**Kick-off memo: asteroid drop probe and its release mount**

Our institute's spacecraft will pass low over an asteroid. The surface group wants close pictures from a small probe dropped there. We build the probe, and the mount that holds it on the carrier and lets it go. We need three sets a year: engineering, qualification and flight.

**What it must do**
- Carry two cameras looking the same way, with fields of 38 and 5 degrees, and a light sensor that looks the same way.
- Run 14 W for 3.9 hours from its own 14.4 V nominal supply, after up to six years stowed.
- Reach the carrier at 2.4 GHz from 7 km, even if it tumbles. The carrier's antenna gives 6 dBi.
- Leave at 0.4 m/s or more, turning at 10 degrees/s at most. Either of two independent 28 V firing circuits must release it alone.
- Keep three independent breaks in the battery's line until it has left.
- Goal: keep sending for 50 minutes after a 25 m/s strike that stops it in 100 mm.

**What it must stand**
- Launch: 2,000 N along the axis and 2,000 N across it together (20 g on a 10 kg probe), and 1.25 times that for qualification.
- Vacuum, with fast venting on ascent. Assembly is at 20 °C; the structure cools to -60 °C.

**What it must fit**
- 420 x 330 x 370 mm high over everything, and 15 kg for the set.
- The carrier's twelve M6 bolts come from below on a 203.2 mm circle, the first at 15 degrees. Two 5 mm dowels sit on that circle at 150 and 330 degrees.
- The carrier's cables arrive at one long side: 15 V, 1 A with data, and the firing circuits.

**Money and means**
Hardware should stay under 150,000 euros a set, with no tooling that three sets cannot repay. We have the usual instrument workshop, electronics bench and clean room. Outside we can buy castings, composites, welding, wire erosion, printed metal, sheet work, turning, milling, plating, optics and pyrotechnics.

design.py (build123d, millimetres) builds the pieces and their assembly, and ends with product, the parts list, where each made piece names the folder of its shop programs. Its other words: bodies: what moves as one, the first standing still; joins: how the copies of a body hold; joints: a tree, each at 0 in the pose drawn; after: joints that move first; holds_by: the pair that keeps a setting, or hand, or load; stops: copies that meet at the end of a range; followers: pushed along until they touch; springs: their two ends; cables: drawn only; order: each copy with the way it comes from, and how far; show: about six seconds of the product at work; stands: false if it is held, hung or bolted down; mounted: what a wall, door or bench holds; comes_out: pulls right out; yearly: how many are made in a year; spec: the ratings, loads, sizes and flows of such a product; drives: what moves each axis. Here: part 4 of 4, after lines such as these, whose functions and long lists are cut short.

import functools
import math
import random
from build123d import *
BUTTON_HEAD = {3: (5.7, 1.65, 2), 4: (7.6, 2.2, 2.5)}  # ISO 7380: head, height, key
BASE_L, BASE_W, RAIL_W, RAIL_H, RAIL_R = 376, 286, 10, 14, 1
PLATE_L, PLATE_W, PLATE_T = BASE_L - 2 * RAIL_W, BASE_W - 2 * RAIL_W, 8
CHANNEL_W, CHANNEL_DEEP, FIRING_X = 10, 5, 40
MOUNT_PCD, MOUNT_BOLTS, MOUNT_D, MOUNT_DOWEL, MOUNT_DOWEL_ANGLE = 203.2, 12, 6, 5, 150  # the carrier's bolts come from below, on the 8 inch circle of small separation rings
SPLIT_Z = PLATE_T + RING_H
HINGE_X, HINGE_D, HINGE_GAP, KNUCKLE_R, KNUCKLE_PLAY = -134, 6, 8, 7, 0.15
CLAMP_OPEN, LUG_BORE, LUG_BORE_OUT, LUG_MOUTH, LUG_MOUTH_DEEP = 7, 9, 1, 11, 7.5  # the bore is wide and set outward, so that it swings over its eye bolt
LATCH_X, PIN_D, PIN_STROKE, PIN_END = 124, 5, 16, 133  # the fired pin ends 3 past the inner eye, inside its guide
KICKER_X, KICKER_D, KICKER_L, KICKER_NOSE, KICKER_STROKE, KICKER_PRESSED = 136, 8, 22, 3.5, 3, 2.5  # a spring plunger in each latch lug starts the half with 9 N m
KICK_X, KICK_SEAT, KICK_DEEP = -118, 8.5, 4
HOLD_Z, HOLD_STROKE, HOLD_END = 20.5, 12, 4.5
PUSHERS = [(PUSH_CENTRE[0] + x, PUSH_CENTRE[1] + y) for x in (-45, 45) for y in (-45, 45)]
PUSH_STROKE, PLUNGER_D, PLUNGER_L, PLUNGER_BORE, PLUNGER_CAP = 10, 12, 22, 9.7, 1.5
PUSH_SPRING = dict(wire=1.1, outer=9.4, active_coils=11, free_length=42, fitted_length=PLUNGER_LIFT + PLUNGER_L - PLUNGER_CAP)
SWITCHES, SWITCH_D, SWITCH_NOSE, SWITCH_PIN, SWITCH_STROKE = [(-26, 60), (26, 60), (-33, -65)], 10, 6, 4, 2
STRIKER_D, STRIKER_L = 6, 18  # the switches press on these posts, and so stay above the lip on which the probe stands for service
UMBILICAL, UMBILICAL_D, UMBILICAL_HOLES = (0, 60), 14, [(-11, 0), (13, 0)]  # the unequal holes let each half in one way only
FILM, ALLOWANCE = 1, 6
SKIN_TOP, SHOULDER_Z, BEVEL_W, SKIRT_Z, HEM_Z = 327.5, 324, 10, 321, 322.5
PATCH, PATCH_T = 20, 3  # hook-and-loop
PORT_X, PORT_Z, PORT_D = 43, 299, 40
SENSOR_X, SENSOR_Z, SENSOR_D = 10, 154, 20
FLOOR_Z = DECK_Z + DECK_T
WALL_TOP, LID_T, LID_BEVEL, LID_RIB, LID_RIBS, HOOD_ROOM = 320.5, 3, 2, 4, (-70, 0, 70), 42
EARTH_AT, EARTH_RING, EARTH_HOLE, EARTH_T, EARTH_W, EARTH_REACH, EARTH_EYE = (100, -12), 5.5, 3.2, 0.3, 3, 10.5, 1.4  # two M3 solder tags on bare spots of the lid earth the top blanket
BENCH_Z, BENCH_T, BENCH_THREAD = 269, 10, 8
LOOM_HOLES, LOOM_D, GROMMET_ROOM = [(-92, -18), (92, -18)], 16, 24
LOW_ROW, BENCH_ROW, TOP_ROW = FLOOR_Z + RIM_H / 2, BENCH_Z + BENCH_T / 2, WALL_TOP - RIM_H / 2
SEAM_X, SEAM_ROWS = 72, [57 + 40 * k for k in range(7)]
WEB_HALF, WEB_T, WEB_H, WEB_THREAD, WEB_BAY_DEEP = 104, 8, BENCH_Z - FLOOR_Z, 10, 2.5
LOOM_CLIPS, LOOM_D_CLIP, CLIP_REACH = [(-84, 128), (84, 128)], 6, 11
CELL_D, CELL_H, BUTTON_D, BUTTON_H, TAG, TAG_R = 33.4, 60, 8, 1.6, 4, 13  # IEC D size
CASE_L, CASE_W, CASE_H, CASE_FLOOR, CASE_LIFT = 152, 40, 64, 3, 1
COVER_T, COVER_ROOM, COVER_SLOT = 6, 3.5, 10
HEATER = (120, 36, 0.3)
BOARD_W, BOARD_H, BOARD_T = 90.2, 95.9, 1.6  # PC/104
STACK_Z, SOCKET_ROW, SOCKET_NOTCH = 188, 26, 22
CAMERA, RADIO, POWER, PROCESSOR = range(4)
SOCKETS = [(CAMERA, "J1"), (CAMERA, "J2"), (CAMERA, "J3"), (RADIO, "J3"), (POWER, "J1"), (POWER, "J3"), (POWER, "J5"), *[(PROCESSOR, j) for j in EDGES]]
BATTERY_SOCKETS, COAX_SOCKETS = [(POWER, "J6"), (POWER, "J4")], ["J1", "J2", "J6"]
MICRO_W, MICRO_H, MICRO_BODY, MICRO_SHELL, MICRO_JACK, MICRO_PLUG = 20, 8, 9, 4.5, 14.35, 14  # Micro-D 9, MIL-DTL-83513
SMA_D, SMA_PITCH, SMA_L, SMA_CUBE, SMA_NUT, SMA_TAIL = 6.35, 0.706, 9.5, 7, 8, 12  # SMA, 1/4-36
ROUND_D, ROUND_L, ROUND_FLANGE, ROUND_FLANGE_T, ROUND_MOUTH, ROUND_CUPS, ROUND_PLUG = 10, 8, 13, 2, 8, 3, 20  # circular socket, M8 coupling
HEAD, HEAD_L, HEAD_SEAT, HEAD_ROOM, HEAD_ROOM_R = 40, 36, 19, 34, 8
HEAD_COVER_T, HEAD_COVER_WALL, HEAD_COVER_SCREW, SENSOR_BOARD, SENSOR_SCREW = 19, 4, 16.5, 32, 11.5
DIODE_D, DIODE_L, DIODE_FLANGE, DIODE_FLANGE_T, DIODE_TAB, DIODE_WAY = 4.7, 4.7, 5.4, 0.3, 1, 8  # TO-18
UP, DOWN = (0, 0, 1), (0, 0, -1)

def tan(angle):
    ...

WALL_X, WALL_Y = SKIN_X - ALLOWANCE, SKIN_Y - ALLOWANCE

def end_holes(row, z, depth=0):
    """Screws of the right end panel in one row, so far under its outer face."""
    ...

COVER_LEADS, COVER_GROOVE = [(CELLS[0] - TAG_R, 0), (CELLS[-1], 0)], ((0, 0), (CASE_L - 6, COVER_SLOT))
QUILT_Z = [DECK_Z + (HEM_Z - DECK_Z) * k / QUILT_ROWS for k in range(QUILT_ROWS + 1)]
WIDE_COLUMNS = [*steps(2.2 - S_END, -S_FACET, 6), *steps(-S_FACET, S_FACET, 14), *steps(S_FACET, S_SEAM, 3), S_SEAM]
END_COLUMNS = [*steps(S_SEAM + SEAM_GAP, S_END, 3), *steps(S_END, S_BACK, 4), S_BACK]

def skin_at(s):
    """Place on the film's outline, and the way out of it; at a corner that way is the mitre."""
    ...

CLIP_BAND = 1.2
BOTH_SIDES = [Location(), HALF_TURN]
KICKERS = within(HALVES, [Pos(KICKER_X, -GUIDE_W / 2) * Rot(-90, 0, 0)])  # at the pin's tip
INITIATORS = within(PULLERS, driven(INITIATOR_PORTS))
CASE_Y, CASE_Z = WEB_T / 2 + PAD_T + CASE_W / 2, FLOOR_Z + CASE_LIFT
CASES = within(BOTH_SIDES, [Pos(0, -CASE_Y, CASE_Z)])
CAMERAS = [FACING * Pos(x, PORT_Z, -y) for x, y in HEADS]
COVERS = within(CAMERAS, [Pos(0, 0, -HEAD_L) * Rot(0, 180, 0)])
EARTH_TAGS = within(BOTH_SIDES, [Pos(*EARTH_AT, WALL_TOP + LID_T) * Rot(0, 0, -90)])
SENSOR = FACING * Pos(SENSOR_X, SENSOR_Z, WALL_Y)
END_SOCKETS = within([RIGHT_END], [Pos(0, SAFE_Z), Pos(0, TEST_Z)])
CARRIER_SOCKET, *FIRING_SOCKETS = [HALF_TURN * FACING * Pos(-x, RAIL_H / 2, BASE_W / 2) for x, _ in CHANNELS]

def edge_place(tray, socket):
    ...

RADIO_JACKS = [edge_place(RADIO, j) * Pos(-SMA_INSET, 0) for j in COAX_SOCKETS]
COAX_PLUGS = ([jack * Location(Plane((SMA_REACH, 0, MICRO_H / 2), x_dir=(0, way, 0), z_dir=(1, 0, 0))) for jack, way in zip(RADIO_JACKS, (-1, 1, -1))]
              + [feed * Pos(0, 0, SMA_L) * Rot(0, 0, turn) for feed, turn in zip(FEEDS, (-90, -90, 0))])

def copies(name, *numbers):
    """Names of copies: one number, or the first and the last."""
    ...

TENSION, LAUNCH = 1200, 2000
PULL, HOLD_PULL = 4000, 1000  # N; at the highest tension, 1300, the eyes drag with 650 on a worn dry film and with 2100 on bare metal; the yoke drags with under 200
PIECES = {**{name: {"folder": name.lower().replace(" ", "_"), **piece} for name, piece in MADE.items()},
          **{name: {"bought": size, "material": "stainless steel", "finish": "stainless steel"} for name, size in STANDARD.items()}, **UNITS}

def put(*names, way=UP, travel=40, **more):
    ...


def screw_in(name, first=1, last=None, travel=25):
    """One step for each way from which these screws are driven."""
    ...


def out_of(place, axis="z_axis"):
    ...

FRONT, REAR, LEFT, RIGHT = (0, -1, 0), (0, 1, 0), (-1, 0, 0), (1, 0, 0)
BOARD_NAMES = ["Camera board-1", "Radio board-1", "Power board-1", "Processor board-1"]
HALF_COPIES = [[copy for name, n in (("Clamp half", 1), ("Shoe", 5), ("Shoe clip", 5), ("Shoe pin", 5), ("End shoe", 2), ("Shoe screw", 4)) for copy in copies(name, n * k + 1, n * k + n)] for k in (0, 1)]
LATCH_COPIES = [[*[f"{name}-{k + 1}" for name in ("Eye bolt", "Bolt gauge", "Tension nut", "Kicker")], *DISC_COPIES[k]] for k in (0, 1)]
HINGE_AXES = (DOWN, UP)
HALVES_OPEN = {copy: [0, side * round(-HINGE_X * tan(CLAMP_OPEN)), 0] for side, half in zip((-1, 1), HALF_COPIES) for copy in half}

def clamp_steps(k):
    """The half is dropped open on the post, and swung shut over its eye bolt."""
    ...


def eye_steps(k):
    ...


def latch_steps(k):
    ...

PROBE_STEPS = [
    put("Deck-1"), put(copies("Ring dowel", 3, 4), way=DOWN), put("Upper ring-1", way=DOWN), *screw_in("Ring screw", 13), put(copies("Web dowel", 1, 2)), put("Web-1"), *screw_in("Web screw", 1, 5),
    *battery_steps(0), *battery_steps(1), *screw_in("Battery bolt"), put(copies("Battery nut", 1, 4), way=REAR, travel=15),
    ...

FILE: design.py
ORDER = [
    put("Base plate-1"), put("Hinge post-1", way=DOWN, travel=30), put(copies("Catcher", 1, 2), copies("Striker", 1, 3), copies("Ring dowel", 1, 2)),
    {"group": "rear border", "steps": [put("Rear rail-1"), put("Round socket-4", copies("Firing socket", 1, 2), way=REAR), put(copies("Shorting plug", 1, 2), way=REAR)]},
    put("@rear border", way=REAR),  # its leads are laid in their channels before the ring covers them
    put("Front rail-1", way=FRONT), put("Side rail-1", way=RIGHT), put("Side rail-2", way=LEFT), *screw_in("Rail screw"),
    put("Lower ring-1"), *screw_in("Ring screw", 1, 12), put("Pin puller-1", "Release pin-1"), put("Pin guide-1", way=RIGHT, travel=30),
    *eye_steps(1), *eye_steps(0), put("Pin guide-2", way=RIGHT, travel=15),
    put("Hold-down puller-1", "Hold-down pin-1"), put("Yoke-1", way=FRONT, travel=15), put("Yoke cradle-1", way=FRONT, travel=15), *screw_in("Guide screw"),
    *[put(f"Firing plug-{k + 1}", way=out_of(place), travel=10) for k, place in enumerate(INITIATORS)],
    put(copies("Pusher spring", 1, 4)), put(copies("Plunger", 1, 4)), put(copies("Pusher housing", 1, 4), "Umbilical head-1"), *screw_in("Foot screw"),
    *clamp_steps(0), *clamp_steps(1), put("Hinge clip-1", way=LEFT, travel=12), put("Clamp spring-1", travel=20),
    # the probe is lowered by its lifting eyes between the open halves, and the yoke's screws draw it down on its seat; the halves are then shut and tensioned
    {"group": "probe", "steps": PROBE_STEPS}, put("@probe", aside=HALVES_OPEN), *screw_in("Yoke screw", travel=45), *latch_steps(0), *latch_steps(1),
    put(copies("Earth tag", 1, 2)), *screw_in("Earth screw"), put("Top blanket-1"),  # the tags hang on the blanket's straps, and are screwed down before it is laid over them
    put("Safe plug-1", way=RIGHT),  # the battery's line is open until now, and from now on all three pressed switches hold it open
]


def all_put(steps):
    return [copy for step in steps for copy in (all_put(step["steps"]) if "steps" in step else step["put"]) if not copy.startswith("@")]


PATCH_HOSTS = [("Front panel-1", "Front"), ("Front panel-1", "Front"), ("End panel-2", "Front"), ("End panel-2", "Front"), ("Rear panel-1", "Rear"), ("Rear panel-1", "Rear"),
               ("End panel-1", "Rear"), ("End panel-1", "Rear"), *[("End panel-1", "Right")] * 3, *[("End panel-2", "Left")] * 3, *[("Lid-1", "Top")] * 4]
# Every screw, nut and lens thread is also set in thread-locking compound
JOINS = [
    *[[pin, "Base plate-1", "press"] for pin in ("Hinge post-1", "Catcher-1", "Catcher-2", "Striker-1", "Striker-2", "Striker-3")], *[[f"Ring dowel-{k + 1}", ("Base plate-1", "Deck-1")[k // 2], "press"] for k in range(4)],
    *[[f"Shoe pin-{n}", f"Shoe-{n}", "press"] for n in range(1, 11)], *[[f"Shoe clip-{k + 1}", f"Clamp half-{k // 5 + 1}", "clamp"] for k in range(10)],
    *[[f"Web dowel-{k + 1}", ("Deck-1", "Bench-1")[k // 2], "press"] for k in range(4)], *[[dowel, "Bench-1", "press"] for dowel in copies("Camera dowel", 1, 4)],
    *[[f"Cell-{k + 1}", f"Battery case-{k // 4 + 1}", "glue"] for k in range(8)],  # potted; a spent string is changed with its case
    *[[f"Cell link-{k + 1}", f"Cell-{k + k // 3 + n}", "weld"] for k in range(6) for n in (1, 2)],  # spot welds on the cells' tags
    *[[f"Bypass diode-{n}", f"Cell-{n}", "glue"] for n in range(1, 9)],  # staked to the cell's top; their leads are welded to its tag and button
    *[[f"{name}-{n}", f"Battery case-{n}", "glue"] for name in ("Heater", "Thermistor") for n in (1, 2)],
    *[[f"Board socket-{i + 1}", BOARD_NAMES[tray], "solder"] for i, (tray, _) in enumerate(SOCKETS)],
    *[[f"Battery socket-{n}", "Power board-1", "solder"] for n in (1, 2)],
    *[[f"Radio jack-{n}", "Radio board-1", "solder"] for n in (1, 2, 3)], *[[f"Antenna jack-{n}", f"Antenna board-{n}", "solder"] for n in (1, 2, 3)],
    *[[f"Bolt gauge-{n}", f"Eye bolt-{n}", "glue"] for n in (1, 2)], ["Wide rear lens-1", "Wide barrel-1", "glue"],
    ["Diffuser-1", "Sensor housing-1", "glue"], ["Photodiode-1", "Sensor housing-1", "glue"],
    *[[f"Patch-{k + 1}", other, "glue"] for k, (wall, blanket) in enumerate(PATCH_HOSTS) for other in (wall, f"{blanket} blanket-1")],  # hooks and loops part by hand; hems are taped
    *[[tape, "Front blanket-1", "glue"] for tape in ("Port tape-1", "Sensor tape-1", "Antenna tape-1")],
    ["Antenna tape-2", "Rear blanket-1", "glue"], *[[f"{name} tape-1", "Right blanket-1", "glue"] for name in ("Plug", "Cap", "Vent")],
]


def cable(d, finish, *corners, body="probe"):
    """A cable along straight runs from corner to corner, bent at four diameters."""
    points = [Vector(p) for p in corners]
    ways = [(b - a).normalized() for a, b in zip(points, points[1:])]
    stations = [(points[0], ways[0])]
    for k, corner in enumerate(points[1:-1]):
        room = min((corner - points[k]).length * (0.95 if k == 0 else 0.48), (points[k + 2] - corner).length * (0.95 if k == len(ways) - 2 else 0.48))
        lead = min(max(4 * d * tan(ways[k].get_angle(ways[k + 1]) / 2), 2 * d), room)
        stations += [(corner - ways[k] * lead, ways[k]), (corner + ways[k + 1] * lead, ways[k + 1])]
    stations.append((points[-1], ways[-1]))
    return {"d": d, "finish": finish, "through": [[body, [round(v, 2) for v in at], [round(v, 3) for v in way]] for at, way in stations]}


def tail(place, *point):
    return (place * Pos(*point)).position


def plug(tray, socket, run, up=0):
    """Where a cable leaves a loom plug, and its first corner so far out."""
    return [tail(edge_place(tray, socket), MICRO_SHELL + MICRO_PLUG + x, 0, MICRO_H / 2 + up) for x in (0, run)]


def moved(point, x=None, y=None, z=None):
    return Vector(*[old if new is None else new for old, new in zip(point, (x, y, z))])


LOOM, COAX, RED, BLUE = "white plastic", "#b87333 plastic", "red plastic", "blue plastic"
TRUNK_X, TRUNK_Y, TRUNK_Z = LOOM_CLIPS[1][0], WEB_T / 2 + CLIP_BAND + LOOM_D_CLIP / 2, LOOM_CLIPS[1][1]
TRUNK_RUN = TRUNK_X - BOARD_W / 2 - MICRO_SHELL - MICRO_PLUG
OVER_CASE, UNDER_CASE, SLACK, COAX_LOOP = CASE_Z + CASE_H + COVER_T + 8, FLOOR_Z + 20, 35, (72, 62)
BUNDLE, FRONT_LANE, SENSOR_LOOP = 0.85, -24.5, 13


def camera_loom(k):
    start = plug(CAMERA, ("J1", "J2")[k], LOOM_HOLES[1][0] - TRUNK_X + TRUNK_RUN)
    end, turn = [tail(COVERS[k], 0, 0, HEAD_COVER_T + ROUND_FLANGE_T + ROUND_PLUG + z) for z in (0, 18)]
    return cable(3, LOOM, *start, moved(start[1], z=PORT_Z), moved(turn, x=start[1].X), turn, end)


def coax_ends(k):
    return [tail(COAX_PLUGS[n], SMA_TAIL, 0, 2 + SMA_CUBE / 2) for n in (k, k + len(RADIO_JACKS))]


def deck_coax():
    """Over the front battery and down between it and the wall."""
    start, end = coax_ends(2)
    over = moved(start, z=OVER_CASE + 20)
    return cable(2.2, COAX, start, over, moved(over, y=end.Y), moved(end, x=start.X), end)


def coax(k):
    """With a loop, so that it is plugged to the antenna before the end panel goes on."""
    start, end = coax_ends(k)
    far = Vector(*[(2 * k - 1) * v for v in COAX_LOOP], start.Z + 14)
    return cable(2.2, COAX, start, moved(start, z=far.Z), far, moved(far, z=far.Z - SLACK), moved(end, z=far.Z - SLACK), end)


def trunk(socket, dx, dy, tray=POWER):
    """From a plug of the rear stack down through the clip below it."""
    start, corner = [at + Vector(0, 0, dx) for at in plug(tray, socket, TRUNK_RUN + dx, up=dy)]
    return [start, corner, moved(corner, y=TRUNK_Y + dy, z=TRUNK_Z + 16), moved(corner, y=TRUNK_Y + dy, z=OVER_CASE)]


def battery_lead(k, d, finish, lane, end):
    """The four leads of a battery run side by side from its own plug to the case: the front one's through the web's window, the rear one's through the clip."""
    dx, dy = [BUNDLE * v for v in lane]
    if k:
        way = trunk(BATTERY_SOCKETS[k][1], dx, dy)
    else:
        start, corner = [at - Vector(0, 0, dy) for at in plug(*BATTERY_SOCKETS[k], TRUNK_RUN - 6 + dx, up=dx)]
        way = [start, corner, moved(corner, y=FRONT_LANE + dy), moved(corner, y=FRONT_LANE + dy, z=OVER_CASE)]
    high = OVER_CASE + 3 * lane[0] + 1.5 * lane[1]
    aside = [moved(way[-1], y=end.Y, z=high)] if abs(end.X - way[-1].X) > 50 and abs(end.Y - way[-1].Y) > 8 * d else []
    return cable(d, finish, *way[:-1], moved(way[-1], z=high), *aside, moved(end, z=high), end)


def battery_loom(k):
    minus, plus = [tail(CASES[k], *at, CASE_FLOOR + CELL_H + BUTTON_H) for at in COVER_LEADS]
    on_face = lambda x, height, d: tail(CASES[k], x * (1 - 2 * k), -CASE_W / 2 - d / 2 - 0.1, height)
    return [battery_lead(k, 1.4, BLUE, (-1, -1), minus), battery_lead(k, 1.4, RED, (-1, 1), plus),
            battery_lead(k, 1.6, LOOM, (1, -1), on_face(-50, CASE_H / 2 - 6 + HEATER[1] / 2, 1.6)), battery_lead(k, 1.2, LOOM, (1, 1), on_face(0, CASE_H - 8, 1.2))]


def deck_lead(at, d, dx, dy, tray=POWER):
    way, end = trunk("J3", dx, dy, tray), Vector(*at, FLOOR_Z + ROUND_CUPS)
    return cable(d, LOOM, *way, moved(way[-1], y=end.Y, z=OVER_CASE - 24), moved(way[-1], y=end.Y, z=UNDER_CASE + 3 * dy - dx), moved(end, z=UNDER_CASE + 3 * dy - dx), end)


def front_switch_lead():
    """Round the web's right end and along the front wall to the third switch."""
    start, corner = plug(POWER, "J3", TRUNK_RUN + 6, up=-3)
    (x, y), aside, low = SWITCHES[2], WEB_HALF + 8, FLOOR_Z + 14
    return cable(1.6, LOOM, start, corner, moved(corner, z=OVER_CASE + 12), moved(corner, x=aside, z=OVER_CASE - 8), moved(corner, x=aside, z=low),
                 (aside, -28, low), (84, y, low), (x, y, low), (x, y, FLOOR_Z + ROUND_CUPS))


def socket_lead(k, tray):
    """With a loop, so that it is plugged in while the end panel stands beside the probe."""
    cups, turn = [tail(END_SOCKETS[k], 0, 0, -ROUND_L - ROUND_CUPS - z) for z in (0, 9)]
    start, corner = plug(tray, "J5", TRUNK_RUN + 14)
    lane = moved(turn, y=22 * k)
    return cable(2, (RED, LOOM)[k], start, corner, moved(corner, z=corner.Z - SLACK), moved(lane, z=corner.Z - SLACK), *[lane] * k, turn, cups)


def sensor_lead(place):
    """One turn of slack behind the board's plug, so that it is plugged in with the cover off."""
    board, cups = -HEAD_SEAT - BOARD_T, ROUND_L + ROUND_CUPS - HEAD_L - HEAD_COVER_T
    turn = [(0, 0), (SENSOR_LOOP, 0), (SENSOR_LOOP, SENSOR_LOOP), (-SENSOR_LOOP, SENSOR_LOOP), (-SENSOR_LOOP, 0), (0, 0)]
    return cable(2, LOOM, tail(place, 0, 0, board), *[tail(place, x, y, cups + 9 - 0.5 * k) for k, (x, y) in enumerate(turn)], tail(place, 0, 0, cups))


def diode_lead():
    """With a loop, so that the front panel can stand beside the probe."""
    start, corner = plug(PROCESSOR, "J6", TRUNK_RUN + 2)
    back, y = tail(SENSOR, 0, 0, -DIODE_FLANGE_T), -58
    return cable(1.6, LOOM, start, corner, moved(corner, y=24, z=corner.Z + 12), moved(corner, y=y, z=corner.Z + 12), moved(corner, y=y, z=SENSOR_Z - SLACK),
                 (back.X - SLACK, y, SENSOR_Z - SLACK), (back.X - SLACK, y, SENSOR_Z), moved(back, y=y), back)


def firing_line(k):
    """A shielded twisted pair to each initiator: the prime ones from the right socket and channel, the redundant ones from the left. They are staked to the plate"""
    hold, redundant = divmod(k, 2)
    side, lane, low = 1 - 2 * redundant, FIRING_LANE * (1 - 2 * hold), PLATE_T + 1.2
    cups = tail(FIRING_SOCKETS[redundant], 0, 0, -ROUND_L - ROUND_CUPS) + Vector(side * lane, 0)
    end, turn = [tail(INITIATORS[k], 0, 0, ROUND_PLUG + z) for z in (0, 27.5 if hold else 12)]
    out = [(cups.X, 120, CHANNEL_Z), (cups.X, 73, CHANNEL_Z), (cups.X + 2 * side, 63.5 + lane, 15), (side * (59 + lane), 55.5 + lane, end.Z)]
    round_ = [(-66, 20, low), (12, -68, low), (40, -68, low), (end.X, -58, end.Z)] if k == 1 else []
    return cable(2, RED, cups, *out, *round_, turn, end, body="carrier")


def earth_strap(side, columns, column, row, screw):
    """From the film beside a patch to the head of a screw in the wall."""
    (at, out), head = skin_at(columns[column]), Vector(screw[0]) - Vector(screw[1]) * 0.5
    film = at - out * (ALLOWANCE - PATCH_T) + Vector(0, 0, QUILT_Z[row])
    rim = head + (film - out * (PATCH_T - 0.5) - head).normalized() * BUTTON_HEAD[3][0] / 2
    return cable(0.8, "copper", *[tail(side, *point) for point in (film, rim)])


def top_strap(tag):
    """From a tag on the lid to the top blanket's foils, with a loop so that the blanket can be folded back."""
    film = SKIN_TOP - FILM - WALL_TOP - LID_T - 0.4
    return cable(0.8, "copper", *[tail(tag, *point) for point in ((EARTH_REACH, 0, EARTH_T + 0.4), (30, 0, 1), (30, 10, 1), (-10, 10, film))])


FIRING_LANE = 1.5
CHANNEL_Z, CARRIER_CUPS = PLATE_T - CHANNEL_DEEP / 2, tail(CARRIER_SOCKET, 0, 0, -ROUND_L - ROUND_CUPS)
# Rails: battery 14.4 V, 2 A, two strings of four cells with a bypass diode on each cell -> power board J6 and J4, a fuse and a diode each -> safe plug (J5) -> switch 1 (J3) -> switch 3 (J3) -> bus.
# Switch 2 (J3) lies in the battery's return, so that with the safe plug in, three switches in series still each break the battery's current.
# The umbilical on J3 feeds the bus in cruise; with two contacts for it and two for each switch, J3 uses eight of its nine.
# Stowed, and fed by the umbilical, the probe proves its battery: a two-pole relay puts one string at a time on 30 ohms, 0.48 A in pulses, and a monitor reads its volts and amps.
# That breaks down the cells' passive film before the pullers fire. 1 mF on the bus bridges the 5 ms between the umbilical's parting and the switches' closing.
# Bus -> two heaters, 0.42 A, and back with the thermistors through each battery's plug; bus -> converter 5 V, 2 A -> processor (J1 to J1), where the boards make their own 3.3 V.
# Processor J2 -> radio, 5 V 0.5 A -> three coaxial cables -> antennas; processor J4 -> camera board, 5 V 0.6 A -> J1, J2 -> the two sensor boards.
# Processor J3 <- the umbilical's serial line; J5 <- test socket.
# The deck's antenna faces the carrier: 20 dBm - 2 dB + 3 dBi, with 6 dBi there, reach -94 dBm at 10.9 km; the fall ends at 7 km. The walls' antennas take over if the probe tumbles.
# Carrier's middle socket: 15 V 1 A and the serial line -> umbilical head. Prime and redundant firing socket: two pairs each, 28 V, 3.5 A for 10 ms -> one initiator of each puller.
# The looms are also laced to each other and to the web
CABLES = [
    cable(2.5, LOOM, *plug(POWER, "J1", 16), *plug(PROCESSOR, "J1", 16)[::-1]),
    cable(2.5, LOOM, *plug(PROCESSOR, "J2", 27), *plug(RADIO, "J3", 27)[::-1]),
    cable(2.5, LOOM, *plug(PROCESSOR, "J4", 12), moved(plug(POWER, "J4", 12)[1], z=STACK_Z - 12), *plug(CAMERA, "J3", 12)[::-1]),
    *[camera_loom(k) for k in (0, 1)], *[coax(k) for k in (0, 1)], deck_coax(), *[sensor_lead(place) for place in CAMERAS],
    *battery_loom(0), *battery_loom(1),
    deck_lead(UMBILICAL, 2.4, 0, 1.3), deck_lead(SWITCHES[0], 1.6, -1.2, -1), deck_lead(SWITCHES[1], 1.6, 1.2, -1), front_switch_lead(),
    deck_lead((UMBILICAL[0] + 2, UMBILICAL[1] + 2), 1.2, 2, 0.7, PROCESSOR), socket_lead(0, POWER), socket_lead(1, PROCESSOR), diode_lead(),
    *[earth_strap(side, WIDE_COLUMNS, 18, 12, ((SEAM_X, -WALL_Y, SEAM_ROWS[3]), REAR)) for side in BOTH_SIDES],
    *[earth_strap(side, END_COLUMNS, 5, 23, end_holes(TOP_ROW, TOP_ROW)[0]) for side in BOTH_SIDES], *[top_strap(tag) for tag in EARTH_TAGS],
    cable(2.4, LOOM, CARRIER_CUPS, (0, 120, CHANNEL_Z), (0, 82, CHANNEL_Z), (0, 74, 12), (0, UMBILICAL[1] + UMBILICAL_D / 2, 12), body="carrier"),
    *[firing_line(k) for k in range(len(INITIATORS))],
]

CLAMP_FREE = {"release": PIN_STROKE, "front clamp": CLAMP_OPEN, "rear clamp": CLAMP_OPEN}
CLAMPS = [(1, "front clamp"), (2, "rear clamp")]
product = {
    "name": "Asteroid drop probe",
    "yearly": 3,  # engineering, qualification and flight unit
    "pieces": PIECES,
    "bodies": {"carrier": ["Base plate-1"], "release pin": ["Release pin-1"], "hold-down pin": ["Hold-down pin-1"], **{name: HALF_COPIES[n - 1] + LATCH_COPIES[n - 1] for n, name in CLAMPS},
               **{f"kicker {n}": [f"Kicker pin-{n}"] for n in (1, 2)}, **{f"pusher {n}": [f"Plunger-{n}"] for n in range(1, 5)},
               "probe": [*[copy for copy in all_put(PROBE_STEPS) if not copy.startswith("Switch plunger")], "Yoke-1", *copies("Yoke screw", 1, 2),
                         *copies("Earth tag", 1, 2), *copies("Earth screw", 1, 2), "Top blanket-1", "Safe plug-1"],
               **{f"switch {n}": [f"Switch plunger-{n}"] for n in (1, 2, 3)}},
    "joins": JOINS,

    "joints": [
        {"name": "release", "type": "slide", "on": "carrier", "moves": "release pin", "at": [LATCH_X, 0, SPLIT_Z], "axis": LEFT, "range": [0, PIN_STROKE]},
        *[{"name": name, "type": "hinge", "on": "carrier", "moves": name, "at": [HINGE_X, 0, SPLIT_Z], "axis": HINGE_AXES[n - 1], "range": [0, CLAMP_OPEN],
           "after": {"release": PIN_STROKE}, "holds_by": [f"Eye bolt-{n}", "Release pin-1"]} for n, name in CLAMPS],
        *[{"name": f"kicker {n}", "type": "slide", "on": name, "moves": f"kicker {n}", "at": list(KICKERS[n - 1].position), "axis": (REAR, FRONT)[n - 1], "range": [0, KICKER_PRESSED]} for n, name in CLAMPS],
        {"name": "hold-down", "type": "slide", "on": "carrier", "moves": "hold-down pin", "at": [0, 0, HOLD_Z], "axis": REAR, "range": [0, HOLD_STROKE], "after": CLAMP_FREE},
        {"name": "separation", "type": "slide", "on": "carrier", "moves": "probe", "at": [0, 0, SPLIT_Z], "axis": UP, "range": [0, 120], "after": {**CLAMP_FREE, "hold-down": HOLD_STROKE},
         "comes_out": True, "holds_by": "load"},  # shoes and hold-down pin keep it stowed; off its pushers nothing holds or guides it, and it falls free
        *[{"name": f"pusher {k + 1}", "type": "slide", "on": "carrier", "moves": f"pusher {k + 1}", "at": [x, y, SPLIT_Z], "axis": UP, "range": [0, PUSH_STROKE]} for k, (x, y) in enumerate(PUSHERS)],
        *[{"name": f"switch {k + 1}", "type": "slide", "on": "probe", "moves": f"switch {k + 1}", "at": [x, y, STRIKER_L], "axis": DOWN, "range": [0, SWITCH_STROKE]} for k, (x, y) in enumerate(SWITCHES)],
    ],
    # each pulls once, and is then replaced
    "drives": [{"joint": "release", "by": ["Pin puller-1", "Release pin-1"], "rated": PULL, "peak": PULL, "speed": 2000},
               {"joint": "hold-down", "by": ["Hold-down puller-1", "Hold-down pin-1"], "rated": HOLD_PULL, "peak": HOLD_PULL, "speed": 2000}],
    "stops": [*[{"joint": name, "at": CLAMP_OPEN, "between": [f"Clamp half-{n}", f"Catcher-{n}"]} for n, name in CLAMPS],
              {"joint": "separation", "at": 0, "between": ["Upper ring-1", "Lower ring-1"]},
              *[{"joint": f"pusher {n}", "at": PUSH_STROKE, "between": [f"Plunger-{n}", f"Pusher housing-{n}"]} for n in range(1, 5)]],
    "followers": [*[{"joint": f"pusher {n}", "between": [f"Plunger-{n}", "Deck-1"], "toward": 1} for n in range(1, 5)],
                  *[{"joint": f"kicker {n}", "between": [f"Kicker pin-{n}", "Pin guide-2"], "toward": 1} for n in (1, 2)],
                  *[{"joint": f"switch {n}", "between": [f"Switch plunger-{n}", f"Striker-{n}"], "toward": 1} for n in (1, 2, 3)]],
    "springs": [{"copy": "Clamp spring-1", "from": ["front clamp", [KICK_X, -HINGE_GAP - KICK_DEEP, SPLIT_Z]], "to": ["rear clamp", [KICK_X, HINGE_GAP + KICK_DEEP, SPLIT_Z]]},
                *[{"copy": f"Pusher spring-{k + 1}", "from": ["carrier", [x, y, PLATE_T]], "to": [f"pusher {k + 1}", [x, y, PLATE_T + PUSH_SPRING["fitted_length"]]]} for k, (x, y) in enumerate(PUSHERS)]],
    "cables": CABLES,
    "order": ORDER,
    "show": [{"move": {"release": PIN_STROKE}, "seconds": 0.8}, {"move": {"front clamp": CLAMP_OPEN, "rear clamp": CLAMP_OPEN}, "seconds": 1}, {"move": {"hold-down": HOLD_STROKE}, "seconds": 0.7},
             {"move": {"separation": 15}, "seconds": 1.2}, {"move": {"separation": 120}, "seconds": 2.3}],
    "stands": False, "mounted": ["Base plate-1"],  # bolted to the carrier
    "spec": {"size": [BASE_L, BASE_W, SKIN_TOP], "volts": 14.4, "watts": 14, "run_hours": 3.9, "hot": {"Heater-1": 35, "Heater-2": 35}, "mates": [["Base plate-1", f"PCD {MOUNT_PCD}"]],
             "loads": [{"on": "Bench-1", "newtons": LAUNCH, "way": DOWN, "at": [0, 0, BENCH_Z + BENCH_T]}, {"on": "Eye bolt-1", "newtons": TENSION, "way": REAR, "at": [LATCH_X, 0, SPLIT_Z]}],
             "grams": 13000},  # 10 kg of probe, and an estimate of 3 kg for the plate and the carrier's half
}
